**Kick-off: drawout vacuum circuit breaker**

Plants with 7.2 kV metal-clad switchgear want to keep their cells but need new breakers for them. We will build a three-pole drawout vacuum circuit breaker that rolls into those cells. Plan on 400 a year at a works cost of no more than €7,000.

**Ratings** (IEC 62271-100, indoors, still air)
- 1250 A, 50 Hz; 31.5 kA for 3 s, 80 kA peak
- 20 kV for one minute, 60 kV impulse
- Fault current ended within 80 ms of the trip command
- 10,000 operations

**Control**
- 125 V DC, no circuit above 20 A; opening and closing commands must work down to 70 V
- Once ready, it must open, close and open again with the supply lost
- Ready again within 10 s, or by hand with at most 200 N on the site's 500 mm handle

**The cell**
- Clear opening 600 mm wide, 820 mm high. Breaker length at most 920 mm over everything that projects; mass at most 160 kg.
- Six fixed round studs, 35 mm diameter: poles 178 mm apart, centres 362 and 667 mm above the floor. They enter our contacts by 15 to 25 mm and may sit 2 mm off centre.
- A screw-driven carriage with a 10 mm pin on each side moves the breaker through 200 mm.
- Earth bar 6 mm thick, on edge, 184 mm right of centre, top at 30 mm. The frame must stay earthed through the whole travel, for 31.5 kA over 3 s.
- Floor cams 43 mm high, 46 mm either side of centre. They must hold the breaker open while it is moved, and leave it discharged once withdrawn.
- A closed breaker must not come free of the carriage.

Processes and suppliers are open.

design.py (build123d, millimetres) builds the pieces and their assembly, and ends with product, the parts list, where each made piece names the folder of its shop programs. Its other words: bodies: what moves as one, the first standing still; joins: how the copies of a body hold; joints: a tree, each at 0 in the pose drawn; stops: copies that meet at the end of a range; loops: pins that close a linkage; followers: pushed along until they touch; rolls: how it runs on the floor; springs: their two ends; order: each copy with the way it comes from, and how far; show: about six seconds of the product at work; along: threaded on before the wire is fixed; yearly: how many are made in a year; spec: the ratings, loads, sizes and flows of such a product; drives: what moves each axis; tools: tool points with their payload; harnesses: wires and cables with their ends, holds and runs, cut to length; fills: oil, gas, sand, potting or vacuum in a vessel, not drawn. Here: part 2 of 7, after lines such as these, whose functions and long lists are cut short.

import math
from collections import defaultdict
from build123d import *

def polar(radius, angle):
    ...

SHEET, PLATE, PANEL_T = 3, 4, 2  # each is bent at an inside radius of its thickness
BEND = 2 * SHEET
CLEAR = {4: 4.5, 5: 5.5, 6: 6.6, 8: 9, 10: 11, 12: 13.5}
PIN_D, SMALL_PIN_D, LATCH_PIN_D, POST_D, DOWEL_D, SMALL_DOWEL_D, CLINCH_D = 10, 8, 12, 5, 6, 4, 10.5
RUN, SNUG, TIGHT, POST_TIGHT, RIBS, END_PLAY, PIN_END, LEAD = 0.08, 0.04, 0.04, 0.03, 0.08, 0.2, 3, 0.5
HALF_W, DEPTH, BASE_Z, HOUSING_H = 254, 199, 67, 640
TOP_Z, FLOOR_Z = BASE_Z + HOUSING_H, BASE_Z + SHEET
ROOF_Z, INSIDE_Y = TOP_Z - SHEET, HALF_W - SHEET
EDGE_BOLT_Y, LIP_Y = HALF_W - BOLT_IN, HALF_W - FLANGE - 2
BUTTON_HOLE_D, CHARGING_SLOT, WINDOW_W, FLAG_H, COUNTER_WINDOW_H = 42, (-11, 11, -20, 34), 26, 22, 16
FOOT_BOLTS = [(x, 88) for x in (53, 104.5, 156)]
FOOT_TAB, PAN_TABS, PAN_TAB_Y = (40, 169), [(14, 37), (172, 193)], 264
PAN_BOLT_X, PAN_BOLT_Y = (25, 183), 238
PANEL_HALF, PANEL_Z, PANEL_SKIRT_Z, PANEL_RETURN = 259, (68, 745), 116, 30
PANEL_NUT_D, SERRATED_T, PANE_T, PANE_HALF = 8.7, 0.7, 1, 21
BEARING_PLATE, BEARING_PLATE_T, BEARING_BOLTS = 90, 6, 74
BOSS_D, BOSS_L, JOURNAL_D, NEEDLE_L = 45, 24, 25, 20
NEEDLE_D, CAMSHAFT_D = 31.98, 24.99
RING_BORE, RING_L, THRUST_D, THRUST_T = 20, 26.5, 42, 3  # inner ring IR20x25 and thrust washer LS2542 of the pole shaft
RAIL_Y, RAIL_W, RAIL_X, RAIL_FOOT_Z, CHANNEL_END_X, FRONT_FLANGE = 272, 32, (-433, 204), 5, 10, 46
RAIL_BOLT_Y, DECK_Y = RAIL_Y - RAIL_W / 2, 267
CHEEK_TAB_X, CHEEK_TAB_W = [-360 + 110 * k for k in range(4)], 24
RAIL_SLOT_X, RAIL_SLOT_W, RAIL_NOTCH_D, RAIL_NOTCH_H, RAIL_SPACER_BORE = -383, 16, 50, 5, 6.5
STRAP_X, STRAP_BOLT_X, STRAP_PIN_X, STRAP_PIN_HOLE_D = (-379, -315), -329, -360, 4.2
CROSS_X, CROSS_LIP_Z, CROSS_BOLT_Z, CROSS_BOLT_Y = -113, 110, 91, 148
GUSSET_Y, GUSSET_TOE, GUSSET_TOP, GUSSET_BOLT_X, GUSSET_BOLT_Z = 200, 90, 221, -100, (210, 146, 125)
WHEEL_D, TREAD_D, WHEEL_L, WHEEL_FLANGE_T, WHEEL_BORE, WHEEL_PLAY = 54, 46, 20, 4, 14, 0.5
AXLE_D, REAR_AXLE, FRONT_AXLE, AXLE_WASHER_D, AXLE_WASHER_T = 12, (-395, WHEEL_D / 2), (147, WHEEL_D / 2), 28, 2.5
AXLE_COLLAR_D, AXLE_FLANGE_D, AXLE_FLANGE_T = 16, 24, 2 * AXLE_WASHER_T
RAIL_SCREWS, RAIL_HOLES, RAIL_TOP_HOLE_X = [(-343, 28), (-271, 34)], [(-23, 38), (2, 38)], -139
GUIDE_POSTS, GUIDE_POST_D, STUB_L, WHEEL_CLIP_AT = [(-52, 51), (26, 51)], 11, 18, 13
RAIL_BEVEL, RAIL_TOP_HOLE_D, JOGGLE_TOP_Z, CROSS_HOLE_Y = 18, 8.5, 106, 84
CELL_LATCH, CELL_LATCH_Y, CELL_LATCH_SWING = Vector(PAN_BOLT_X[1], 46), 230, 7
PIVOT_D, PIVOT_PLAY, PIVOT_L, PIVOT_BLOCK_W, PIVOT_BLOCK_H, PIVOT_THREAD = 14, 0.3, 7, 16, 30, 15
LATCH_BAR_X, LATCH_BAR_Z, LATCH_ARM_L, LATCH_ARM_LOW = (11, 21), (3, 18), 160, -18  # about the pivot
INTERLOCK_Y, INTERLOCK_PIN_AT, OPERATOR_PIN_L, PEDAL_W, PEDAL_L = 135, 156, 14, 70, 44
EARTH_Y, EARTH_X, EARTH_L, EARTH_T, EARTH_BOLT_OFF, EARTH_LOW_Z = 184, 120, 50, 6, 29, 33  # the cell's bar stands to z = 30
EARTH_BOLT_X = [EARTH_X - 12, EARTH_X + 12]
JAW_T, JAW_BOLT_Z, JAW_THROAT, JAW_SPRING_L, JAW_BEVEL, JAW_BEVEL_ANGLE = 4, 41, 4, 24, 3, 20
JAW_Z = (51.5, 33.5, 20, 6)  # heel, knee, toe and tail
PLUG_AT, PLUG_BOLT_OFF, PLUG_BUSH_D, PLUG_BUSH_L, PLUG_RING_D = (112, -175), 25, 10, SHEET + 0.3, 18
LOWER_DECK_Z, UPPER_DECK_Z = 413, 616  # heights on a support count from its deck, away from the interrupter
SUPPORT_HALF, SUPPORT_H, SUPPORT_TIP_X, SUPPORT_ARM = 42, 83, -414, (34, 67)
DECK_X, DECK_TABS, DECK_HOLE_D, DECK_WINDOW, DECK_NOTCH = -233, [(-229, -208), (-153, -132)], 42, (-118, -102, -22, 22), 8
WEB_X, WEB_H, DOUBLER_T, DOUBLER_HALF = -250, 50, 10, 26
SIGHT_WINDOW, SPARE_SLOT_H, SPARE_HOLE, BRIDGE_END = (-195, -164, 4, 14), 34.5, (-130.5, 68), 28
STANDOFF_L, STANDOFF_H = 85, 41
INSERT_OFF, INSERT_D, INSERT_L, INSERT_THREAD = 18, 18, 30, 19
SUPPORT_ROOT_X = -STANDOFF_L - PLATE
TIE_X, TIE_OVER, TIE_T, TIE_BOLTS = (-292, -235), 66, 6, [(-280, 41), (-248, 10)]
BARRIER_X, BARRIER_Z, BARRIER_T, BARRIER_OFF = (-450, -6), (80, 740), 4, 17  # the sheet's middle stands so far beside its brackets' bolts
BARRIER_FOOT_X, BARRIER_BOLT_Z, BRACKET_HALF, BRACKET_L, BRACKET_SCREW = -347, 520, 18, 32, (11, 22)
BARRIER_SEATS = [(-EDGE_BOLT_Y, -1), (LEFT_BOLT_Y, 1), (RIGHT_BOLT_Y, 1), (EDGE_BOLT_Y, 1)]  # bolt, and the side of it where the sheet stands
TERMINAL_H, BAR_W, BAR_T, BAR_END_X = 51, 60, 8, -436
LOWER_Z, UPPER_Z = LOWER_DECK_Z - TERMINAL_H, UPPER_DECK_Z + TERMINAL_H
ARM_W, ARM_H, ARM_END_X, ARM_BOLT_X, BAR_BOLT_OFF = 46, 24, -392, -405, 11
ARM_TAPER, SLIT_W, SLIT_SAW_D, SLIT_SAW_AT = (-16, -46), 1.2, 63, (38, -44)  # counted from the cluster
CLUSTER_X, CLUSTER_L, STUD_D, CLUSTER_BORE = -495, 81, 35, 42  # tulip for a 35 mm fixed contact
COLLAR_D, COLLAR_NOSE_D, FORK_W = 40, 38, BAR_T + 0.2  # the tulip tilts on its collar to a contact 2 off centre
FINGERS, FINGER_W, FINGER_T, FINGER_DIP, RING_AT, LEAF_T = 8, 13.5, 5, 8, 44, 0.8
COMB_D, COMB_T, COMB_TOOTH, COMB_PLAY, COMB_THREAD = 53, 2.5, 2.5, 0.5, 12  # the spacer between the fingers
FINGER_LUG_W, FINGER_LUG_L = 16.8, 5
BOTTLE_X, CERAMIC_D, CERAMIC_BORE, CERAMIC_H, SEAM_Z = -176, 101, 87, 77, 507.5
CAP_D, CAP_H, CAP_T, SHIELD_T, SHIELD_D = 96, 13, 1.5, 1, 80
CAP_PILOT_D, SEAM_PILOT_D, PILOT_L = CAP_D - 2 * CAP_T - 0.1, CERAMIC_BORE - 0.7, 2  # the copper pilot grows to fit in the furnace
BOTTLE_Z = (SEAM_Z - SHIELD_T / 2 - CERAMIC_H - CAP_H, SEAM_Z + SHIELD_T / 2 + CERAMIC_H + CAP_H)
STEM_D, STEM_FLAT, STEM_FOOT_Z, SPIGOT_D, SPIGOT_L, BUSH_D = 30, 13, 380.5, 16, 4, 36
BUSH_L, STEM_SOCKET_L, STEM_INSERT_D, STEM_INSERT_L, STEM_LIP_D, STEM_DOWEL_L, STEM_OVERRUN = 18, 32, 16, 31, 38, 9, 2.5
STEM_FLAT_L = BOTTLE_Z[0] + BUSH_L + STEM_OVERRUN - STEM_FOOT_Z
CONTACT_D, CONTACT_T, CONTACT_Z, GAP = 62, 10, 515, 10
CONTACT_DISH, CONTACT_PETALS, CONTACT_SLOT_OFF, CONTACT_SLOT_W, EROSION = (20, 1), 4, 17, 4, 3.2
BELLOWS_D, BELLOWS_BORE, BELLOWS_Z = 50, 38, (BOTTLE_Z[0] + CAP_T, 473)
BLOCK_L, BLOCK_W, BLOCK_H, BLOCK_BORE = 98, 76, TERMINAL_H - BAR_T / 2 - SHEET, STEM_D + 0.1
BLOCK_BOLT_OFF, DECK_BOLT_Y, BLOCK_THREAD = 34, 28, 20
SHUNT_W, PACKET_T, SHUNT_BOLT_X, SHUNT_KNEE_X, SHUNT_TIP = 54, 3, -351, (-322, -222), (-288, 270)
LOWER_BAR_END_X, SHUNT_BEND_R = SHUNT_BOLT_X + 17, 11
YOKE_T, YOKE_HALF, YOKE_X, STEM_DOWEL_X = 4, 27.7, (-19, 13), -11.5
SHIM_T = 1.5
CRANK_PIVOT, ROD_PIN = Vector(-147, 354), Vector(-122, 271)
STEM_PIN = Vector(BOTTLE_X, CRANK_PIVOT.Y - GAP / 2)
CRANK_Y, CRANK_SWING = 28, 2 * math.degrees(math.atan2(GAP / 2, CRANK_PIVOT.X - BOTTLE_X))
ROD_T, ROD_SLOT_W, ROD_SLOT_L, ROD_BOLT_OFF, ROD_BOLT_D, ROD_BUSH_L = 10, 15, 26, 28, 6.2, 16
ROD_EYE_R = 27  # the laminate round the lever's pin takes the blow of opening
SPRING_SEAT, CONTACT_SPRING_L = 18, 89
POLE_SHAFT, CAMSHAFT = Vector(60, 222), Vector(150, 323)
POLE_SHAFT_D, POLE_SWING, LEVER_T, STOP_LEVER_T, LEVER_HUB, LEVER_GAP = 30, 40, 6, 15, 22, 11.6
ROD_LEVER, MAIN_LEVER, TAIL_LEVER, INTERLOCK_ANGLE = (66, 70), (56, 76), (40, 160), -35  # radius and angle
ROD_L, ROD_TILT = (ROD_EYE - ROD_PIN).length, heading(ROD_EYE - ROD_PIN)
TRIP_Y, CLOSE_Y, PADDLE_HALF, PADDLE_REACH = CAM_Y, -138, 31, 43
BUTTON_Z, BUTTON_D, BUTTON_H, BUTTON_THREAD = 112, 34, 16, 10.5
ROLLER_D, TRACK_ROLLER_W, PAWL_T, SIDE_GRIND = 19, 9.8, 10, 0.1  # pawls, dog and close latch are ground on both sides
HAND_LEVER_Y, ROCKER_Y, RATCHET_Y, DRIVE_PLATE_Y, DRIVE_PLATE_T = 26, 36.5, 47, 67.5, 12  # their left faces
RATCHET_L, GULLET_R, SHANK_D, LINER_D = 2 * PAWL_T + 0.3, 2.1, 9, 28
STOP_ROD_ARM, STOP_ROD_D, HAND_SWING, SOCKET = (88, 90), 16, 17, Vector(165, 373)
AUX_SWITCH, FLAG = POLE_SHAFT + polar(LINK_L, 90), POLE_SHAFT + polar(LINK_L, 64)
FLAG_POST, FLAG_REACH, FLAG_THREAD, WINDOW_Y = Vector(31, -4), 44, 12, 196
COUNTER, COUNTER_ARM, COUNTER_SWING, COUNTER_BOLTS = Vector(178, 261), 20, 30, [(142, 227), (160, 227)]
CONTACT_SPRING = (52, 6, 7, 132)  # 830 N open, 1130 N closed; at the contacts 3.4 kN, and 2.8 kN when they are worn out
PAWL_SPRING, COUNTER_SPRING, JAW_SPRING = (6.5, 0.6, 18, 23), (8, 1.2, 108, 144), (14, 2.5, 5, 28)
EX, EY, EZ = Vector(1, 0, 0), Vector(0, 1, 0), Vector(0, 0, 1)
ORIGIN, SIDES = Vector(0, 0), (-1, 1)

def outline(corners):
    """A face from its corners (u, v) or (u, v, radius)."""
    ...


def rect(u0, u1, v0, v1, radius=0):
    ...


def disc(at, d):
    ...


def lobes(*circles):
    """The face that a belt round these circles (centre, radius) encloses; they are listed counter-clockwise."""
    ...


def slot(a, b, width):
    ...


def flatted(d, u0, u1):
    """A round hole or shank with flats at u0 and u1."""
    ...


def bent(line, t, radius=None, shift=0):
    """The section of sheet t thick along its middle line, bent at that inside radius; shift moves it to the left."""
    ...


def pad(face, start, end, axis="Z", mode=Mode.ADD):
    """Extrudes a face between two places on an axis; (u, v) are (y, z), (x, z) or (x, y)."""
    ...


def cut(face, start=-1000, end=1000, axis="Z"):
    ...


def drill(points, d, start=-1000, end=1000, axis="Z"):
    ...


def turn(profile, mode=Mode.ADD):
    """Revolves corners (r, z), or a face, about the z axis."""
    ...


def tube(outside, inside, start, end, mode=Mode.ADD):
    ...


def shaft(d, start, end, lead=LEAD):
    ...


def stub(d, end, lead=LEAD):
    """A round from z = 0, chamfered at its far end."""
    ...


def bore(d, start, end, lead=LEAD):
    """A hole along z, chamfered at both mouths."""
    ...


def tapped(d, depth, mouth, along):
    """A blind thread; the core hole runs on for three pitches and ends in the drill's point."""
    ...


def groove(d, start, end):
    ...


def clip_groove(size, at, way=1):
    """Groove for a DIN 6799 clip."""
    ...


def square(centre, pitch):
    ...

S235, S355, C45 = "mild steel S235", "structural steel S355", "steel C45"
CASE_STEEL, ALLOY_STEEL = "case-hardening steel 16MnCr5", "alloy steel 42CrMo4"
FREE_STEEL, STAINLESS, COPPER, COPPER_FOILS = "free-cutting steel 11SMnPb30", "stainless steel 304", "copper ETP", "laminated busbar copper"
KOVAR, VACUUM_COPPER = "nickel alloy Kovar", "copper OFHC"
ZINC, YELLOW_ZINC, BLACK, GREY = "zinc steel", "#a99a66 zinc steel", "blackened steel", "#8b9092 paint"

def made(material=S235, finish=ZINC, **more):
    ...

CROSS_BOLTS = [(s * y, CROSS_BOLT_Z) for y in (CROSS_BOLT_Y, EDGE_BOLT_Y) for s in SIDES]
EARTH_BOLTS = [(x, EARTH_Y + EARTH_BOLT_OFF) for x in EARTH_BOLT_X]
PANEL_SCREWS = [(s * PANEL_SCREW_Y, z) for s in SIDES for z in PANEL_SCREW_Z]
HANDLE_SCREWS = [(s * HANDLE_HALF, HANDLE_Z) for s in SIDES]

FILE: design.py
@made("steel DC01", "#404144 paint")
def make_front_panel():
    """The back of its face is x = 0."""
    middle, edge, back, (low, top) = PANEL_T / 2, PANEL_HALF - 2 * PANEL_T, PANEL_T - PANEL_RETURN, PANEL_Z
    with BuildPart() as panel:
        pad(rect(-edge, edge, low, top - 2 * PANEL_T), 0, PANEL_T, "X")
        for side in SIDES:
            wall = side * (PANEL_HALF - middle)
            pad(bent([(middle, side * (edge - 1)), (middle, wall), (back, wall)], PANEL_T), PANEL_SKIRT_Z, top - 5)
        pad(bent([(middle, top - 10), (middle, top - middle), (back, top - middle)], PANEL_T), 1 - edge, edge - 1, "Y")
        drill([(TRIP_Y, BUTTON_Z), (CLOSE_Y, BUTTON_Z)], BUTTON_HOLE_D, axis="X")
        cut(Pos(HAND_LEVER_Y + PAWL_T / 2, SOCKET.Y) * rect(*CHARGING_SLOT, 3), axis="X")
        for z, height in ((FLAG.Y, FLAG_H), (CAMSHAFT.Y, FLAG_H), (COUNTER.Y, COUNTER_WINDOW_H)):  # flags and counter
            cut(Pos(WINDOW_Y, z) * rect(-WINDOW_W / 2, WINDOW_W / 2, -height / 2, height / 2, 2), axis="X")
        drill(PANEL_SCREWS, CLEAR[6], axis="X")
        drill(HANDLE_SCREWS, CLEAR[5], axis="X")
    return panel.part


@made("PC", "clear")
def make_window_pane():
    """Stuck over the windows of flags and counter, it keeps fingers from the flags"""
    with BuildPart() as pane:
        pad(rect(-PANE_HALF, PANE_HALF, -PANE_HALF, round(FLAG.Y - COUNTER.Y) + PANE_HALF, 4), 0, PANE_T)
    return pane.part


@made()
def make_bearing_plate():
    half = BEARING_PLATE / 2
    with BuildPart() as plate:
        pad(rect(-half, half, -half, half, 1), -BEARING_PLATE_T, 0)
        drill([ORIGIN], BOSS_D)
        drill(square(ORIGIN, BEARING_BOLTS), 8.4)
    return plate.part


@made(C45)
def make_bearing_boss():
    seat, lip, floor = NEEDLE_D / 2, JOURNAL_D / 2 + 1, NEEDLE_L + 1 - BOSS_L
    with BuildPart() as boss:
        shaft(BOSS_D + 2 * TIGHT, -BOSS_L, 0)
        turn([(0, -BOSS_L), (seat + LEAD, -BOSS_L), (seat, 1 - BOSS_L), (seat, floor), (lip, floor), (lip, 0), (0, 0)], Mode.SUBTRACT)
    return boss.part


# ---------------------------------------------------------------- base
RAIL_NOTCH = (REAR_AXLE[0], RAIL_FOOT_Z + RAIL_NOTCH_H - RAIL_NOTCH_D / 2)
RAIL_TIES = [*RAIL_SCREWS, GUIDE_POSTS[0]]


def rail(side):
    """Outer face at y = 0. With its cheek it is a channel over the rear wheel."""
    inward, rear, top = -side, RAIL_X[0], BASE_Z - SHEET / 2
    web, inner, middle = inward * SHEET / 2, inward * RAIL_W, inward * RAIL_W / 2
    with BuildPart() as channel:
        pad(bent([(web, RAIL_FOOT_Z), (web, top), (inner, top)], SHEET), rear, CHANNEL_END_X, "X")
        cut(rect(rear - SHEET, RAIL_SLOT_X, middle - RAIL_SLOT_W / 2, middle + RAIL_SLOT_W / 2, SHEET))
        for x in CHEEK_TAB_X:
            cut(Pos(x, 0) * rect(-CHEEK_TAB_W / 2 - 0.1, CHEEK_TAB_W / 2 + 0.1, inner - inward * SHEET, inner))
        drill([RAIL_NOTCH], RAIL_NOTCH_D, axis="Y")
        drill([REAR_AXLE], AXLE_D, axis="Y")
        drill(RAIL_SCREWS, 6, axis="Y")  # M6
        drill(RAIL_HOLES, 8, axis="Y")
        drill(GUIDE_POSTS[:1], CLEAR[6], axis="Y")
        drill([(x, middle) for x in (RAIL_TOP_HOLE_X, GUSSET_BOLT_X)], RAIL_TOP_HOLE_D)
        drill([(STRAP_BOLT_X, middle)], CLINCH_D)
        drill([(STRAP_PIN_X, middle)], STRAP_PIN_HOLE_D)
    return channel.part


@made()
def make_left_rail():
    return rail(-1)


@made()
def make_right_rail():
    return rail(1)


def front_rail(side):
    """Outer face at y = 0. Butted to the channel, it runs on under the housing, where its top turns up to the side sheet."""
    inward, front, top = -side, RAIL_X[1], BASE_Z - SHEET / 2
    web, tab, spine = inward * SHEET / 2, inward * (RAIL_Y - HALF_W - SHEET / 2), inward * (RAIL_Y - HALF_W - BEND - 1)
    with BuildPart() as angle:
        pad(bent([(web, RAIL_FOOT_Z), (web, top), (spine, top)], SHEET), CHANNEL_END_X, front, "X")
        pad(bent([(spine, top), (tab, top), (tab, JOGGLE_TOP_Z)], SHEET), *FOOT_TAB, "X")
        for x0, x1 in ((CHANNEL_END_X + SHEET, FOOT_TAB[0] - SHEET), (FOOT_TAB[1] + SHEET, front)):
            pad(rect(x0, x1, spine, inward * FRONT_FLANGE), BASE_Z - SHEET, BASE_Z)
        cut(outline([(front - RAIL_BEVEL, RAIL_FOOT_Z), (front, RAIL_FOOT_Z), (front, RAIL_FOOT_Z + RAIL_BEVEL)]), axis="Y")
        drill([FRONT_AXLE], AXLE_COLLAR_D + 0.2, axis="Y")
        drill(GUIDE_POSTS[1:], CLEAR[6], axis="Y")
        drill(FOOT_BOLTS + [CELL_LATCH], CLEAR[8], axis="Y")
        drill([(x, inward * (RAIL_Y - PAN_BOLT_Y)) for x in PAN_BOLT_X], CLEAR[8])
    return angle.part


@made()
def make_left_front_rail():
    return front_rail(-1)


@made()
def make_right_front_rail():
    return front_rail(1)


@made()
def make_rail_cheek():
    # The channel is too deep for the brake, so its inner web is tabbed in and welded
    with BuildPart() as cheek:
        pad(rect(RAIL_X[0], CHANNEL_END_X, RAIL_FOOT_Z, BASE_Z - SHEET), -SHEET / 2, SHEET / 2)
        for x in CHEEK_TAB_X:
            pad(rect(x - CHEEK_TAB_W / 2, x + CHEEK_TAB_W / 2, BASE_Z - SHEET, BASE_Z), -SHEET / 2, SHEET / 2)
        drill([RAIL_NOTCH], RAIL_NOTCH_D)
        drill([REAR_AXLE], AXLE_D)
        drill(RAIL_TIES, CLEAR[6])
    return cheek.part


@made(FREE_STEEL)
def make_rail_spacer():
    return bush(GUIDE_POST_D, RAIL_SPACER_BORE, 0, RAIL_W - 2 * SHEET)


@made()
def make_cross_strap():
    with BuildPart() as strap:
        pad(rect(*STRAP_X, -DECK_Y, DECK_Y, 1), 0, SHEET)
        drill([(STRAP_BOLT_X, s * RAIL_BOLT_Y) for s in SIDES], CLEAR[8])
        drill([(STRAP_PIN_X, s * RAIL_BOLT_Y) for s in SIDES], SMALL_DOWEL_D)
        drill([(BARRIER_FOOT_X, y) for y, _ in BARRIER_SEATS], CLINCH_D)
    return strap.part


@made()
def make_cross_plate():
    middle = SHEET / 2
    with BuildPart() as plate:
        pad(rect(CROSS_X, -BEND - 1, -DECK_Y, DECK_Y), 0, SHEET)
        pad(bent([(-20, middle), (-middle, middle), (-middle, CROSS_LIP_Z - BASE_Z)], SHEET), -HALF_W, HALF_W, "Y")
        drill([(GUSSET_BOLT_X, s * RAIL_BOLT_Y) for s in SIDES], CLEAR[8])
        drill([(GUSSET_BOLT_X, CROSS_HOLE_Y)], 6)
        drill([(y, z - BASE_Z) for y, z in CROSS_BOLTS], CLEAR[8], axis="X")
    return plate.part


def gusset(side):
    """Inner face at y = 0; foot and back are flanged outward, and the corner clears the cross plate's lip."""
    web, low, notch = side * SHEET / 2, FLOOR_Z + BEND, CROSS_LIP_Z + 4
    with BuildPart() as plate:
        pad(outline([(CROSS_X, low), (-12, low), (-12, notch), (-BEND, notch), (-BEND, GUSSET_TOP), (-16, GUSSET_TOP, 6),
                     (CROSS_X, GUSSET_TOE, 4)]), 0, side * SHEET, "Y")
        foot = FLOOR_Z + SHEET / 2
        pad(bent([(web, low + 1), (web, foot), (side * (DECK_Y - GUSSET_Y), foot)], SHEET), CROSS_X, -12, "X")
        pad(bent([(-BEND - 1, web), (-SHEET / 2, web), (-SHEET / 2, side * (INSIDE_Y - GUSSET_Y))], SHEET), notch, GUSSET_TOP)
        drill([(GUSSET_BOLT_X, side * (RAIL_BOLT_Y - GUSSET_Y))], CLEAR[8])
        drill([(side * (EDGE_BOLT_Y - GUSSET_Y), z) for z in GUSSET_BOLT_Z], CLEAR[8], axis="X")
    return plate.part


@made()
def make_left_gusset():
    return gusset(-1)


@made()
def make_right_gusset():
    return gusset(1)


REAR_AXLE_GRIP, FRONT_AXLE_GRIP = RAIL_W + 2 * AXLE_WASHER_T, RAIL_W - 2 * SHEET + AXLE_WASHER_T
WHEEL_Y = RAIL_Y - RAIL_W + SHEET + WHEEL_PLAY


@made(C45)
def make_wheel():
    """The tread runs on the cell's rail; the flange, at z = 0, guides it from inside"""
    rim, tread = WHEEL_D / 2, TREAD_D / 2
    with BuildPart() as wheel:
        turn([(0, 0), (rim - LEAD, 0), (rim, LEAD), (rim, WHEEL_FLANGE_T - 1), (tread, WHEEL_FLANGE_T), (tread, WHEEL_L - 1),
              (tread - 1, WHEEL_L), (0, WHEEL_L)])
        bore(WHEEL_BORE, 0, WHEEL_L)
    return wheel.part


@made(C45)
def make_rear_axle():
    return clipped_pin(REAR_AXLE_GRIP, AXLE_D, 9)


@made(S355)
def make_front_axle():
    """Its flange is welded to the inside of the rail, at z = 0; the wheel runs behind it, and the stub stands outside."""
    with BuildPart() as axle:
        stub(AXLE_D - RUN, -FRONT_AXLE_GRIP - PIN_END)
        pad(disc(ORIGIN, AXLE_FLANGE_D), -AXLE_FLANGE_T, 0)
        stub(AXLE_COLLAR_D, 2 * SHEET)
        stub(AXLE_D, SHEET + STUB_L)
        clip_groove(9, -FRONT_AXLE_GRIP, -1)
        clip_groove(9, SHEET + WHEEL_CLIP_AT)
    return axle.part


@made(FREE_STEEL)
def make_guide_post():
    with BuildPart() as post:
        shaft(GUIDE_POST_D, 0, STUB_L)
        drill([ORIGIN], 6)  # M6
    return post.part


def latch_bar_seat():
    """The front end of an arm of the cell latch: a step in which the bar is welded."""
    (back, front), (low, high) = LATCH_BAR_X, LATCH_BAR_Z
    return [(front, LATCH_ARM_LOW, 12), (front, low), (back, low), (back, high - 2)]


@made(S355)
def make_cell_latch():
    """One of two hooks, about its pivot. Its notch drops over a 10 mm pin on that side of the cell's levering carriage, whose screw
    racks the breaker in by the hooks and out by the lugs; the pedal lifts them off"""
    heel, low = Vector(-LATCH_ARM_L, LATCH_BAR_Z[1]).rotate(Axis.Z, CELL_LATCH_SWING), LATCH_ARM_LOW
    with BuildPart() as arm:
        pad(outline([*latch_bar_seat(), (-8, 13, 20), heel, (heel.X, -22), (-142, -34), (-129.5, -34, 1),
                     (-134, low, 2), (-118, low, 2), (-118, -34, 2), (-108, -34, 3), (-96, low, 6)]), -SHEET / 2, SHEET / 2)
        drill([ORIGIN], PIVOT_D)
    return arm.part


@made(S355)
def make_latch_bar():
    """Joins the hooks, and stops them under the rails' flanges."""
    (back, front), (low, high) = LATCH_BAR_X, LATCH_BAR_Z
    with BuildPart() as bar:
        pad(rect(back, front, low, high), -CELL_LATCH_Y, CELL_LATCH_Y, "X")
    return bar.part


@made()
def make_interlock_arm():
    """A third arm of the cell latch, behind the pedal, which its hump stops on the pan.
    When the breaker is closed, the operator's pin stands over it and keeps the hooks down"""
    hump = [Vector(x, BASE_Z - CELL_LATCH.Y).rotate(Axis.Z, CELL_LATCH_SWING) for x in (-80, -110)]
    with BuildPart() as arm:
        pad(outline([*latch_bar_seat(), (-8, 14, 8), (-45, 4, 20), *hump, (-125, 0, 10),
                     (-LATCH_ARM_L, 0, 2), (-LATCH_ARM_L, -10, 4), (-40, LATCH_ARM_LOW, 20)]), -PLATE / 2, PLATE / 2)
    return arm.part


@made(S355)
def make_latch_pedal():
    """Fillet welded from both sides to the front of the cell latch's bar, at x = 0"""
    half = PEDAL_W / 2
    with BuildPart() as pedal:
        pad(outline([(0, -half), (PEDAL_L, -half, 10), (PEDAL_L, half, 10), (0, half)]), -PLATE / 2, PLATE / 2)
    return pedal.part


PIVOT_FACE_Y, PIVOT_TOP = CELL_LATCH_Y + LEAD, BASE_Z - SHEET - CELL_LATCH.Y
PIVOT_BLOCK_L = RAIL_Y - SHEET - PIVOT_FACE_Y
PIVOT_THREADS = [(EX * PIVOT_BLOCK_L, -EX), (Vector(PAN_BOLT_Y - PIVOT_FACE_Y, 0, PIVOT_TOP), -EZ)]


@made(S355)
def make_cell_latch_pivot():
    """A block in the corner of each rail, bolted to its web and through its flange to the pan; x runs outward.
    The two carry the racking force, and leave the floor between them free for the cell's cams and earth bar"""
    half = PIVOT_BLOCK_W / 2
    with BuildPart() as block:
        pad(rect(-half, half, PIVOT_TOP - PIVOT_BLOCK_H, PIVOT_TOP), 0, PIVOT_BLOCK_L, "X")
        pad(disc(ORIGIN, PIVOT_D - PIVOT_PLAY), -PIVOT_L, 0, "X")
        cut(Pos(PIVOT_BLOCK_L, PIVOT_TOP) * rect(-SHEET, 0, -SHEET, 0), axis="Y")  # clears the rail's bend
        for mouth, along in PIVOT_THREADS:
            tapped(8, PIVOT_THREAD, mouth, along)
    return block.part


JAW_BOLTS = [(x, JAW_BOLT_Z) for x in EARTH_BOLT_X]


@made(COPPER, "silver")
def make_earth_tongue():
    """Bolted under the pan, it hangs over the cell's earth bar"""
    foot = BASE_Z - EARTH_T / 2
    with BuildPart() as tongue:
        pad(bent([(EARTH_Y + EARTH_BOLT_OFF + 12, foot), (EARTH_Y, foot), (EARTH_Y, EARTH_LOW_Z)], EARTH_T, 1.5 * EARTH_T),
            EARTH_X - EARTH_L / 2, EARTH_X + EARTH_L / 2, "X")
        drill(EARTH_BOLTS, CLEAR[8])
        drill(JAW_BOLTS, CLEAR[6], axis="Y")
    return tongue.part


JAW_MOUTH = Vector(EARTH_L / 2, JAW_THROAT / 2 + JAW_BEVEL)


def jaw_blank():
    (heel, bend, toe, tail), back, dip = JAW_Z, (EARTH_T + JAW_T) / 2, (JAW_THROAT + JAW_T) / 2
    pad(bent([(heel, back), (bend, back), (toe, dip), (tail, dip + JAW_BEVEL)], JAW_T), -EARTH_L / 2, EARTH_L / 2, "X")
    drill([(x - EARTH_X, z) for x, z in JAW_BOLTS], CLEAR[6])


@made(COPPER, "silver")
def make_earth_jaw():
    """y is the height. Two of them rock with their heels on the tongue and straddle the cell's 6 mm earth bar, which enters by the bevels
    and slides through between their toes over the whole racking travel: 160 N and 200 mm2 each, for 31.5 kA over 3 s"""
    bevel = [JAW_MOUTH, JAW_MOUTH - polar(4 * JAW_BEVEL, JAW_BEVEL_ANGLE), Vector(JAW_MOUTH.X, 0)]
    with BuildPart() as jaw:
        jaw_blank()
        for side in SIDES:
            cut(outline([(side * p.X, p.Y) for p in bevel]), axis="Y")
    return jaw.part


@made("spring steel")
def make_jaw_spring():
    outside, wire, *_ = JAW_SPRING
    return sleeve(outside, outside - 2 * wire, JAW_SPRING_L)


@made(FREE_STEEL)
def make_plug_bush():
    """Longer than the pan is thick, so that the control plug floats"""
    return bush(PLUG_BUSH_D, RAIL_SPACER_BORE, 0, PLUG_BUSH_L, 0.2)


@made("rubber EPDM", "black rubber")
def make_plug_ring():
    """It centres the control plug, and yields 2 to the cell's guide pins"""
    return sleeve(PLUG_RING_D, PLUG_BUSH_D, SHEET)


# ---------------------------------------------------------------- pole: insulators and supports
INSERT_PROFILE = [(0, 0), (INSERT_D / 2, 0), (INSERT_D / 2, 12), (INSERT_D / 2 - 1.5, 12), (INSERT_D / 2 - 1.5, 17),
                  (INSERT_D / 2, 17), (INSERT_D / 2, INSERT_L, 3), (0, INSERT_L)]
INSERT_PLACES = [end * Pos(0, s * INSERT_OFF) for end in (Pos(), Pos(0, 0, STANDOFF_L) * Rot(0, 180, 0)) for s in SIDES]


@made("brass C360", "brass")
def make_standoff_insert():
    with BuildPart() as insert:
        turn(INSERT_PROFILE)  # knurled against turning
        tapped(10, INSERT_THREAD, ORIGIN, EZ)
    return insert.part


@made("cast epoxy", "#b81f35 plastic")
def make_standoff():
    """From the rear wall at z = 0 to the support."""
    with BuildPart() as room:
        turn(INSERT_PROFILE)
    with BuildPart() as standoff:
        turn([(0, 0), (33, 0), (34, 5), (47, 5, 2.5), (47, 13, 5), (42.5, 19, 6), (41, STANDOFF_L, 6), (0, STANDOFF_L)])
        with Locations(*INSERT_PLACES):
            add(room.part, mode=Mode.SUBTRACT)
    return standoff.part


@made(STAINLESS, GREY)  # not magnetic: the support closes round the current
def make_support_side():
    root, (near, far) = SUPPORT_ROOT_X, SUPPORT_ARM
    with BuildPart() as side:
        pad(outline([(root, 8), (root - 8, 0), (-291, 0, 5), (-294, 19, 12), (-308, near, 12), (SUPPORT_TIP_X, near, 13),
                     (SUPPORT_TIP_X, far, 4), (-308, far, 14), (-289, SUPPORT_H, 14), (root - 13, SUPPORT_H, 16),
                     (root, far, 12)]), -SHEET / 2, SHEET / 2)
        for x0, x1 in DECK_TABS:
            cut(rect(x0 - 0.1, x1 + 0.1, 0, SHEET))
            cut(rect(x0, x1 + 1, SPARE_SLOT_H, SPARE_SLOT_H + SHEET))
        cut(rect(*SIGHT_WINDOW))
        drill([(CRANK_PIVOT.X, LOWER_DECK_Z - CRANK_PIVOT.Y)], PIN_D)
        drill([SPARE_HOLE, *TIE_BOLTS], CLEAR[8])
    return side.part


DECK_BOLTS = [(u * BLOCK_BOLT_OFF, v * DECK_BOLT_Y) for u in SIDES for v in SIDES]  # about the interrupter's axis
BLOCK_BOLTS = [(s * BLOCK_BOLT_OFF, 0) for s in SIDES]


@made(STAINLESS, GREY)
def make_support_deck():
    inside = SUPPORT_HALF - SHEET
    with BuildPart() as deck:
        pad(rect(DECK_X, SUPPORT_ROOT_X, -inside, inside), 0, SHEET)
        for x0, x1 in DECK_TABS:
            pad(rect(x0, x1, -SUPPORT_HALF, SUPPORT_HALF), 0, SHEET)
        drill([(BOTTLE_X, 0)], DECK_HOLE_D)
        drill([(BOTTLE_X + x, y) for x, y in DECK_BOLTS], CLEAR[8])
        cut(rect(*DECK_WINDOW, 1))
        for side in SIDES:
            cut(rect(SUPPORT_ROOT_X - DECK_NOTCH, SUPPORT_ROOT_X, side * (inside - DECK_NOTCH), side * inside))
    return deck.part


@made(STAINLESS, GREY)
def make_support_end():
    with BuildPart() as end:
        pad(rect(-SUPPORT_HALF, SUPPORT_HALF, -STANDOFF_H, STANDOFF_H, 3), 0, PLATE)
        drill([(s * INSERT_OFF, 0) for s in SIDES], CLEAR[10])
    return end.part


@made(STAINLESS, GREY)
def make_support_doubler():
    """Backs the end against the side pull of a fault"""
    inside = SUPPORT_HALF - SHEET
    with BuildPart() as doubler:
        pad(rect(-inside, inside, -DOUBLER_HALF, DOUBLER_HALF), -DOUBLER_T, 0)
        drill([(s * INSERT_OFF, 0) for s in SIDES], CLEAR[10])
    return doubler.part


@made(STAINLESS, GREY)
def make_support_web():
    """Braces the lower support's arms against the 2.3 kN side pull of a fault; in the upper one the bar does so"""
    inside, notch = SUPPORT_HALF - SHEET, BAR_W / 2 + 0.5
    with BuildPart() as web:
        pad(rect(ARM_END_X, WEB_X, -inside, inside), 0, SHEET)
        cut(rect(BAR_END_X, LOWER_BAR_END_X + 1, -notch, notch, 5))
    return web.part


@made(STAINLESS, GREY)
def make_support_bridge():
    inside = SUPPORT_HALF - SHEET
    with BuildPart() as bridge:
        pad(rect(SUPPORT_TIP_X - ARM_BOLT_X, BRIDGE_END, -inside, inside), 0, SHEET)
        drill([(0, s * BAR_BOLT_OFF) for s in SIDES], CLEAR[8])
    return bridge.part


TIE_HOLES = [(x, z) for x, h in TIE_BOLTS for z in (LOWER_DECK_Z - h, UPPER_DECK_Z + h)]


@made("GPO-3 laminate", "#9c4034 plastic")
def make_tie_plate():
    with BuildPart() as plate:
        pad(rect(*TIE_X, LOWER_DECK_Z - TIE_OVER, UPPER_DECK_Z + TIE_OVER), -TIE_T / 2, TIE_T / 2)
        drill(TIE_HOLES, CLEAR[8])
    return plate.part


BARRIER_HOLES = [*((-BRACKET_SCREW[1], BARRIER_BOLT_Z + s * BRACKET_SCREW[0]) for s in SIDES),
                 *((BARRIER_FOOT_X + s * BRACKET_SCREW[0], FLOOR_Z + BRACKET_SCREW[1]) for s in SIDES)]


@made("GPO-3 laminate", "#9c4034 plastic")
def make_pole_barrier():
    """Between the poles and outside the outer two; the way through air round it is at least 97.
    It ends short of the clusters, whose outer rings pass the sides of the cell's opening at 89.5"""
    with BuildPart() as barrier:
        pad(rect(*BARRIER_X, *BARRIER_Z, 8), -BARRIER_T / 2, BARRIER_T / 2)
        drill(BARRIER_HOLES, CLEAR[6])
    return barrier.part


@made()
def make_barrier_bracket():
    """About its bolt; it sits on the rear wall or on the cross strap, and the barrier lies on the outside of its web."""
    middle, web = SHEET / 2, BARRIER_OFF - (BARRIER_T + SHEET) / 2
    with BuildPart() as bracket:
        pad(bent([(-11, middle), (web, middle), (web, BRACKET_L)], SHEET), -BRACKET_HALF, BRACKET_HALF, "X")
        drill([ORIGIN], CLEAR[8])
        drill([(s * BRACKET_SCREW[0], BRACKET_SCREW[1]) for s in SIDES], 6, axis="Y")  # M6
    return bracket.part


# ---------------------------------------------------------------- pole: conductors
ARM_END, FORK_ROOT, FORK_START, COLLAR_AT = CLUSTER_X - ARM_END_X, CLUSTER_X - BAR_END_X + 4, ARM_TAPER[1] - 4, (11, 18, 42)
ARM_HOLES = [(s * BAR_BOLT_OFF, CLUSTER_X - ARM_BOLT_X) for s in SIDES]


def arm_flats(stock=0):
    for side in SIDES:
        flat, neck = side * (ARM_H / 2 + stock), side * (STUD_D / 2 + stock)
        cut(outline([(flat, ARM_END - 10), (flat, ARM_TAPER[1]), (2 * neck - flat, 2 * ARM_TAPER[0] - ARM_TAPER[1] - 2),
                     (side * ARM_W, ARM_END - 10)]), axis="X")


@made(COPPER, "bronze")
def make_contact_arm():
    """The cluster begins at z = 0 and runs up; the flattened, forked end takes the bar. y is the height."""
    stud, collar, fork, (foot, shoulder, tip), (saw_x, saw_z) = STUD_D / 2, COLLAR_D / 2, ARM_W / 2, COLLAR_AT, SLIT_SAW_AT
    with BuildPart() as arm:
        turn([(0, ARM_END), (fork, ARM_END), (fork, FORK_START), (stud, ARM_TAPER[0]), (stud, foot), (collar, shoulder),
              (COLLAR_NOSE_D / 2, tip - 2), (COLLAR_NOSE_D / 2 - 2, tip), (0, tip)])
        arm_flats()
        cut(rect(-BAR_T / 2, FORK_W - BAR_T / 2, ARM_END, FORK_ROOT), axis="X")
        for side in SIDES:
            cut(slot((side * saw_x, saw_z), (side * saw_x, ARM_END), SLIT_SAW_D), -SLIT_W / 2, SLIT_W / 2, "Y")
        drill(ARM_HOLES, CLEAR[8], axis="Y")
        tapped(6, COMB_THREAD, EZ * tip, -EZ)
    return arm.part


def bar_blank(end_x):
    """Narrowed to the arm's width where it lies in the fork, which two bolts draw shut on it."""
    half, neck = BAR_W / 2, ARM_W / 2
    edge = [(BAR_END_X, neck), (ARM_END_X - 14, neck, 6), (ARM_END_X, half, 6), (end_x, half, 5)]
    pad(outline(edge + [(x, -y, *r) for x, y, *r in edge[::-1]]), -BAR_T / 2, BAR_T / 2)
    drill([(ARM_BOLT_X, s * BAR_BOLT_OFF) for s in SIDES], CLEAR[8])


def bar_lead_in(bar):
    chamfer(bar.edges().filter_by(Axis.Y).group_by(Axis.X)[0], LEAD)


@made(COPPER, "silver")
def make_upper_bar():
    with BuildPart() as bar:
        bar_blank(BOTTLE_X + BLOCK_L / 2)
        drill([(BOTTLE_X, 0)], CLEAR[12])
        drill([(BOTTLE_X + x, y) for x, y in BLOCK_BOLTS], CLEAR[8])
        bar_lead_in(bar)
    return bar.part


@made(COPPER, "silver")
def make_lower_bar():
    with BuildPart() as bar:
        bar_blank(LOWER_BAR_END_X)
        drill([(SHUNT_BOLT_X, s * BAR_BOLT_OFF) for s in SIDES], CLEAR[8])
        bar_lead_in(bar)
    return bar.part


BLOCK_THREADS = [(Vector(*at, 0), EZ) for at in DECK_BOLTS] + [(Vector(*at, BLOCK_H), -EZ) for at in BLOCK_BOLTS]


@made("aluminium 6061-T6", "tin")
def make_stem_block():
    """Centres the fixed stem under the upper bar, spreads its heat, and leads the contact force out to the deck's tabs"""
    with BuildPart() as block:
        pad(rect(-BLOCK_L / 2, BLOCK_L / 2, -BLOCK_W / 2, BLOCK_W / 2), 0, BLOCK_H)
        drill([ORIGIN], BLOCK_BORE)
        for mouth, along in BLOCK_THREADS:
            tapped(8, BLOCK_THREAD, mouth, along)
    return block.part


SHUNT_T = 3 * PACKET_T
SHUNT_PAD_Z = (LOWER_Z - BAR_T / 2 - SHUNT_T / 2, STEM_FOOT_Z - SHUNT_T / 2)

def shunt_packet(layer):
    """A packet of foils: pressed solid at its pads, loose in the bight, so that it follows the stem."""
    fixed, moving = SHUNT_PAD_Z
    line = [(SHUNT_BOLT_X - 15, fixed), (SHUNT_KNEE_X[0], fixed), SHUNT_TIP, (SHUNT_KNEE_X[1], moving), (BOTTLE_X + 18, moving)]
    with BuildPart() as packet:
        pad(bent(line, PACKET_T, SHUNT_BEND_R, layer * PACKET_T), -SHUNT_W / 2, SHUNT_W / 2, "Y")
        drill([(SHUNT_BOLT_X, s * BAR_BOLT_OFF) for s in SIDES], CLEAR[8])
        drill([(BOTTLE_X, 0)], CLEAR[12])
        cut(slot((BOTTLE_X, 0), (BOTTLE_X + STEM_DOWEL_X, 0), SMALL_DOWEL_D + 0.2))
    return packet.part


@made(COPPER_FOILS, "tin")
def make_inner_shunt():
    return shunt_packet(1)


@made(COPPER_FOILS, "tin")
def make_middle_shunt():
    return shunt_packet(0)


@made(COPPER_FOILS, "tin")
def make_outer_shunt():
    return shunt_packet(-1)


@made(COPPER, "#16275c paint")  # silvered, its back lacquered
def make_contact_finger():
    """About the cluster's axis. One dip bears behind the arm's collar, the other on the cell's stud.
    Two lugs stand on the spacer's teeth and take the 24 N with which the entering stud pushes it back"""
    back, dip, land = CLUSTER_BORE / 2 + FINGER_T / 2, STUD_D / 2 + FINGER_T / 2 - 0.5, CLUSTER_L - 16
    line = [(dip + 3, 0), (dip, FINGER_DIP), (back, FINGER_DIP + 9.5), (back, land - 9.5), (dip, land),
            (dip, land + 9.5), (dip + 3, CLUSTER_L)]
    half, lug, seat = FINGER_W / 2, FINGER_LUG_W / 2, COLLAR_AT[2] + COMB_T + COMB_PLAY
    edge = [(half, -FINGER_T), (half, seat), (lug, seat), (lug, seat + FINGER_LUG_L), (half, seat + FINGER_LUG_L + 3),
            (half, CLUSTER_L + FINGER_T)]
    with BuildPart() as finger:
        pad(bent(line, FINGER_T), -lug, lug, "Y")
        pad(outline(edge + [(-y, z) for y, z in edge[::-1]]), 0, COMB_D, "X", Mode.INTERSECT)
    return finger.part


@made("stainless spring steel 301", "stainless steel", flexible=True)
def make_finger_spring():
    """Its crown nests in the ring and its hooked ends press into the finger's dips."""
    line = [(22.7, FINGER_DIP - 0.5), (25.7, FINGER_DIP + 2), (29.6, RING_AT), (25.2, CLUSTER_L - FINGER_DIP - 2),
            (22.3, CLUSTER_L - FINGER_DIP + 0.5)]
    edge = [(2, 0), (5, RING_AT - 3), (5, RING_AT + 3), (2, CLUSTER_L)]
    with BuildPart() as leaf:
        pad(bent(line, LEAF_T, 4 * LEAF_T), -6, 6, "Y")
        pad(outline(edge + [(-y, z) for y, z in edge[::-1]]), 0, 40, "X", Mode.INTERSECT)
    return leaf.part


@made(STAINLESS, "stainless steel")
def make_finger_spacer():
    """Screwed to the end of the arm; its teeth keep the fingers in line, and hold them by their lugs as the breaker is racked in."""
    with BuildPart() as comb:
        with BuildSketch() as teeth:
            Circle(COMB_D / 2)
            with PolarLocations(COMB_D / 2, FINGERS):
                Rectangle(COMB_D, FINGER_W + 2 * COMB_PLAY, mode=Mode.SUBTRACT)
            with PolarLocations(CLUSTER_BORE / 2, FINGERS, 180 / FINGERS):
                Rectangle(3 * COMB_TOOTH, COMB_TOOTH)
            Circle((COLLAR_NOSE_D - COMB_PLAY) / 2)
        extrude(teeth.sketch, COMB_T)
        drill([ORIGIN], CLEAR[6])
    return comb.part


@made(STAINLESS, "stainless steel")
def make_cluster_ring():
    with BuildPart() as ring:
        turn([(30.1, -2.5), (32.5, -2.5, 1), (32.5, 2.5, 1), (30.1, 2.5), (30.4, 0)])
    return ring.part


# ---------------------------------------------------------------- pole: vacuum interrupter
@made("ceramic Al2O3", "white ceramic")
def make_ceramic_tube():
    """The spigot under z = 0 centres the cap."""
    inner, outer, pilot = CERAMIC_BORE / 2, CERAMIC_D / 2, CAP_PILOT_D / 2
    with BuildPart() as ceramic:
        turn([(inner, -PILOT_L), (pilot, -PILOT_L), (pilot, 0), (outer - 0.5, 0), (outer, 0.5), (outer, CERAMIC_H - 0.5),
              (outer - 0.5, CERAMIC_H), (inner, CERAMIC_H)])
    return ceramic.part


def cup(d, height, t, hole, radius):
    """Its floor stands on z = 0."""
    with BuildPart() as drawn:
        turn(bent([(hole / 2, t / 2), (d / 2 - t / 2, t / 2), (d / 2 - t / 2, height)], t, radius))
    return drawn.part


@made(KOVAR, "stainless steel")  # it shrinks with the alumina
def make_upper_cap():
    return cup(CAP_D, CAP_H, CAP_T, STEM_D + 0.1, 4)


@made(KOVAR, "stainless steel")
def make_lower_cap():
    return cup(CAP_D, CAP_H, CAP_T, BUSH_D + 0.1, 4)


@made(STAINLESS, "stainless steel")
def make_lower_shield():
    """Its hole centres the bellows"""
    return cup(SHIELD_D, 24, SHIELD_T, BELLOWS_D + 0.2, 4)


@made(STAINLESS, "stainless steel")
def make_upper_shield():
    """Held between the lip of the fixed stem's collar and the cap"""
    return cup(SHIELD_D, 24, SHIELD_T, BUSH_D + 0.1, 4)


@made(STAINLESS, "stainless steel")
def make_bellows_shield():
    return cup(60, 24, SHIELD_T, STEM_D + 0.1, 3)


@made(STAINLESS, "stainless steel")
def make_vapour_shield():
    """Turned in at its foot and necked at its head; its shoulder sits on the flange's collar"""
    wall, belly, neck, seat = SHIELD_D / 2 - SHIELD_T / 2, SHIELD_D / 2 + SHIELD_T, 36, SHIELD_T / 2 + PILOT_L + 0.3
    with BuildPart() as shield:
        turn(bent([(neck - SHIELD_T / 2, -38), (wall, -38), (wall, seat), (belly, seat + 3), (belly, 33), (neck, 41), (neck, 48)],
                  SHIELD_T, 3))
    return shield.part


@made(VACUUM_COPPER, "stainless steel")
def make_shield_flange():
    """Dead soft, it yields to the ceramic as it cools. Its collar centres both tubes and carries the vapour shield."""
    with BuildPart() as flange:
        tube(CERAMIC_D, SHIELD_D + 0.1, -SHIELD_T / 2, SHIELD_T / 2)
        tube(SEAM_PILOT_D, SHIELD_D + 0.1, -SHIELD_T / 2 - PILOT_L, SHIELD_T / 2 + PILOT_L)
    return flange.part


CONTACT_SLOTS = [[Vector(CONTACT_SLOT_OFF, v).rotate(Axis.Z, 360 * k / CONTACT_PETALS) for v in (CONTACT_D / 2, 0)]
                 for k in range(CONTACT_PETALS)]


@made("copper-chromium contact", "copper")
def make_contact():
    """The moving one. Its face is z = 0; four slots drive the arc round"""
    rim = CONTACT_D / 2
    with BuildPart() as contact:
        turn([(0, 0), (rim, 0, 3), (rim, CONTACT_T, 2), (0, CONTACT_T)])
        drill([ORIGIN], CONTACT_DISH[0], 0, CONTACT_DISH[1])
        drill([ORIGIN], SPIGOT_D, CONTACT_T - SPIGOT_L, CONTACT_T)
        for ends in CONTACT_SLOTS:
            cut(slot(*ends, CONTACT_SLOT_W))
    return contact.part


@made("copper-chromium contact", "copper")
def make_fixed_contact():
    """The other hand: face to face, petal lies over petal, so that their radial fields add up in the gap"""
    with BuildPart() as contact:
        mirror(make_contact(), Plane.XZ)
    return contact.part


@made(VACUUM_COPPER, "copper")
def make_fixed_stem():
    """From the back of its contact."""
    foot = CONTACT_Z + CONTACT_T
    length, collar = UPPER_Z - BAR_T / 2 - foot, BOTTLE_Z[1] - CAP_T - SHIELD_T - foot
    with BuildPart() as stem:
        shaft(STEM_D, 0, length)
        shaft(SPIGOT_D - RUN, 0.3 - SPIGOT_L, 1)
        tube(BUSH_D, STEM_D - 2, collar, collar + SHIELD_T)
        tube(STEM_LIP_D, STEM_D - 2, collar - 2, collar)
        drill([ORIGIN], STEM_INSERT_D, length - STEM_SOCKET_L, length)
    return stem.part


@made(VACUUM_COPPER, "copper")
def make_moving_stem():
    """From its foot; the flat runs in the guide bush and keeps the bellows from twisting.
    When closed, the groove shows in the support's window until the contacts are worn out"""
    mark = LOWER_DECK_Z - SIGHT_WINDOW[2] - GAP - EROSION - STEM_FOOT_Z
    length, collar = CONTACT_Z - GAP - CONTACT_T - STEM_FOOT_Z, BELLOWS_Z[1] + SHIELD_T - STEM_FOOT_Z
    with BuildPart() as stem:
        shaft(STEM_D, 0, length)
        shaft(SPIGOT_D - RUN, length - 1, length + SPIGOT_L - 0.3)
        tube(BUSH_D, STEM_D - 2, collar, collar + 3)
        groove(STEM_D - 0.6, mark, mark + 1)
        cut(rect(STEM_FLAT, STEM_D, -STEM_D, STEM_D), 0, STEM_FLAT_L)
        drill([ORIGIN], STEM_INSERT_D, 0, STEM_SOCKET_L)
        drill([(STEM_DOWEL_X, 0)], SMALL_DOWEL_D, 0, STEM_DOWEL_L)
    return stem.part


@made(STAINLESS, "stainless steel")
def make_stem_insert():
    """Brazed into the soft stem. Its bolt is set to 45 N m: 40 MPa on the silvered end of the stem"""
    with BuildPart() as insert:
        shaft(STEM_INSERT_D - RUN, 0, STEM_INSERT_L)
        drill([ORIGIN], 12)  # M12
    return insert.part


def sleeve(outside, inside, length):
    with BuildPart() as plain:
        tube(outside, inside, 0, length)
    return plain.part


def bush(outside, inside, start, end, lead=LEAD):
    with BuildPart() as turned:
        shaft(outside, start, end, lead)
        bore(inside, start, end, lead)
    return turned.part


@made("stainless steel 316L", "stainless steel")
def make_bellows():
    return sleeve(BELLOWS_D, BELLOWS_BORE, BELLOWS_Z[1] - BELLOWS_Z[0])


BUSH_FLANGE_D, BUSH_FLANGE_Z, BUSH_MOUTH_Z = 58, LOWER_DECK_Z - BOTTLE_Z[0], -3.5


@made("PA6-GF30", "black plastic")
def make_guide_bush():
    """Its flange lies between the lower cap, at z = 0, and the deck. The flatted bore guides at its top"""
    neck, rim, pilot, seat = BUSH_D / 2, BUSH_FLANGE_D / 2, DECK_HOLE_D / 2 - 0.15, BUSH_FLANGE_Z
    with BuildPart() as guide:
        turn([(0, BUSH_MOUTH_Z), (neck - 0.5, BUSH_MOUTH_Z, 1), (neck - 0.3, seat - SHEET), (pilot - 0.1, seat - SHEET),
              (pilot, seat + 1, 0.9), (pilot + 2, seat + 1, 0.9), (pilot + 3, seat), (rim, seat), (rim - 0.05, 0),
              (neck + 3, 0), (neck + 2, -1, 0.9), (neck, -1, 0.9), (neck - 0.2, BUSH_L), (0, BUSH_L)])
        loft([Pos(0, 0, z) * flatted(STEM_D + 2 * play, -STEM_D, STEM_FLAT + play) for z, play in ((BUSH_MOUTH_Z, 0.3), (BUSH_L, 0.1))],
             mode=Mode.SUBTRACT)
    return guide.part


# ---------------------------------------------------------------- pole: drive
YOKE_Z = STEM_FOOT_Z - SHUNT_T - SHIM_T


@made(S355)
def make_stem_yoke():
    """Its top is z = 0; the bell crank's pin slides into the forks"""
    leg, pin = YOKE_HALF - YOKE_T / 2, STEM_PIN.Y - YOKE_Z
    with BuildPart() as yoke:
        pad(bent([(-leg, pin - 15), (-leg, -YOKE_T / 2), (leg, -YOKE_T / 2), (leg, pin - 15)], YOKE_T), *YOKE_X, "X")
        cut(slot((-1, pin), (30, pin), PIN_D + 0.1), axis="Y")
        drill([ORIGIN], CLEAR[12])
        cut(slot(ORIGIN, (STEM_DOWEL_X, 0), SMALL_DOWEL_D + 0.1))
    return yoke.part


@made(STAINLESS, "stainless steel")
def make_yoke_shim():
    """Picked from 0.5 to 3 thick, it sets each pole's touch: 0.5 more takes 0.5 off the gap and adds 1.5 to the wipe"""
    half = YOKE_HALF - 2 * YOKE_T
    with BuildPart() as shim:
        pad(rect(*YOKE_X, -half, half, 3), 0, SHIM_T)
        drill([ORIGIN], CLEAR[12])
        cut(slot(ORIGIN, (STEM_DOWEL_X, 0), SMALL_DOWEL_D + 0.2))
    return shim.part


@made(S355)
def make_bell_crank():
    stem, rod = STEM_PIN - CRANK_PIVOT, ROD_PIN - CRANK_PIVOT
    with BuildPart() as crank:
        pad(lobes((ORIGIN, 11), (stem, 11), ((-2, -87), 12), (rod, 10)), -PLATE / 2, PLATE / 2)
        drill([ORIGIN, rod], PIN_D)
        drill([stem], SMALL_PIN_D)
    return crank.part


ROD_BOLTS = [(0, s * ROD_BOLT_OFF) for s in SIDES]


@made("GPO-3 laminate", "#8c2c20 plastic")
def make_drive_rod():
    """From the bell crank's pin toward the pole shaft; the wipe is read in its slot."""
    edge = [(-SPRING_SEAT + 2, 38, 3), (66, 38, 50), (94, 29, 40), (140, 29, 60), (ROD_L + ROD_EYE_R, ROD_EYE_R, ROD_EYE_R)]
    with BuildPart() as rod:
        pad(outline(edge + [(u, -v, r) for u, v, r in edge[::-1]]), -ROD_T / 2, ROD_T / 2)
        cut(slot(ORIGIN, (ROD_SLOT_L, 0), ROD_SLOT_W))
        drill([(ROD_L, 0)], PIN_D)
        drill(ROD_BOLTS, ROD_BOLT_D)
    return rod.part


@made(S355)
def make_spring_seat():
    """Its shoulders push the contact spring, and its tongue guides it."""
    edge = [(16, 39, 14), (-SPRING_SEAT, 39, 1), (-SPRING_SEAT, 17), (-SPRING_SEAT - 22, 16, 5)]
    with BuildPart() as seat:
        pad(outline(edge + [(u, -v, *r) for u, v, *r in edge[::-1]]), -SHEET / 2, SHEET / 2)
        cut(slot(ORIGIN, (30, 0), ROD_SLOT_W))
        drill(ROD_BOLTS, ROD_BOLT_D)
    return seat.part


@made(S355)
def make_spring_retainer():
    """Its T head takes the far end of the contact spring and pulls the bell crank's pin."""
    head = -SPRING_SEAT - CONTACT_SPRING_L
    edge = [(11, 11, 10), (-12, 11, 10), (-24, 7, 10), (head + 14, 7, 4), (head + 6, 15, 2), (head, 15), (head, 26), (head - 14, 26, 13)]
    with BuildPart() as retainer:
        pad(outline(edge + [(u, -v, *r) for u, v, *r in edge[::-1]]), -SHEET / 2, SHEET / 2)
        drill([ORIGIN], PIN_D)
    return retainer.part


@made("spring steel", "#2a6a92 paint")
def make_contact_spring():
    outside, wire, *_ = CONTACT_SPRING
    return sleeve(outside, outside - 2 * wire, CONTACT_SPRING_L)


@made(FREE_STEEL)
def make_rod_bush():
    return bush(ROD_SLOT_W - 0.2, PIN_D, 0, ROD_BUSH_L)


CRANK_GRIP = 2 * (CRANK_Y + PLATE)


@made(CASE_STEEL)
def make_rod_pin():
    with BuildPart() as pin:
        shaft(PIN_D - RUN, -CRANK_GRIP / 2, CRANK_GRIP / 2)
        shaft(6, -CRANK_GRIP / 2 - 4, CRANK_GRIP / 2 + 4)
    return pin.part


def clipped_pin(grip, d=PIN_D, clip=8):
    """About its middle, with a clip groove beyond each end of the grip."""
    with BuildPart() as pin:
        shaft(d - RUN, -grip / 2 - PIN_END, grip / 2 + PIN_END)
        for side in SIDES:
            clip_groove(clip, side * grip / 2, side)
    return pin.part


def spacer_pin(half):
    """Its shoulders space two plates, which are pressed on."""
    with BuildPart() as pin:
        shaft(SMALL_PIN_D + TIGHT, -half - PLATE, half + PLATE)
        pad(disc(ORIGIN, PIN_D - RUN), -half, half)
    return pin.part


@made(CASE_STEEL)
def make_stem_pin():
    return spacer_pin(CRANK_Y)


@made(CASE_STEEL)
def make_pivot_pin():
    return clipped_pin(2 * SUPPORT_HALF)


# ---------------------------------------------------------------- pole shaft and main linkage
SHOULDER_Y = HALF_W + BEARING_PLATE_T - BOSS_L - THRUST_T - END_PLAY


@made(S355)
def make_pole_shaft():
    """Soft, for welding; the needles run on hardened rings that are pressed onto its ends."""
    with BuildPart() as bar:
        shaft(POLE_SHAFT_D, -SHOULDER_Y, SHOULDER_Y)
        shaft(RING_BORE + TIGHT / 2, -SHOULDER_Y - RING_L, SHOULDER_Y + RING_L, 1)
    return bar.part


def lever(radius, eye, hole):
    with BuildPart() as arm:
        pad(lobes((ORIGIN, LEVER_HUB), ((radius, 0), eye)), -LEVER_T / 2, LEVER_T / 2)
        drill([ORIGIN], POLE_SHAFT_D + 0.1)
        drill([(radius, 0)], hole)
    return arm.part


@made(S355)
def make_rod_lever():
    return lever(ROD_LEVER[0], 12, PIN_D)


@made(S355)
def make_main_lever():
    return lever(MAIN_LEVER[0], 12, PIN_D)


@made(S355)
def make_tail_lever():
    return lever(TAIL_LEVER[0], 10, SHANK_D)
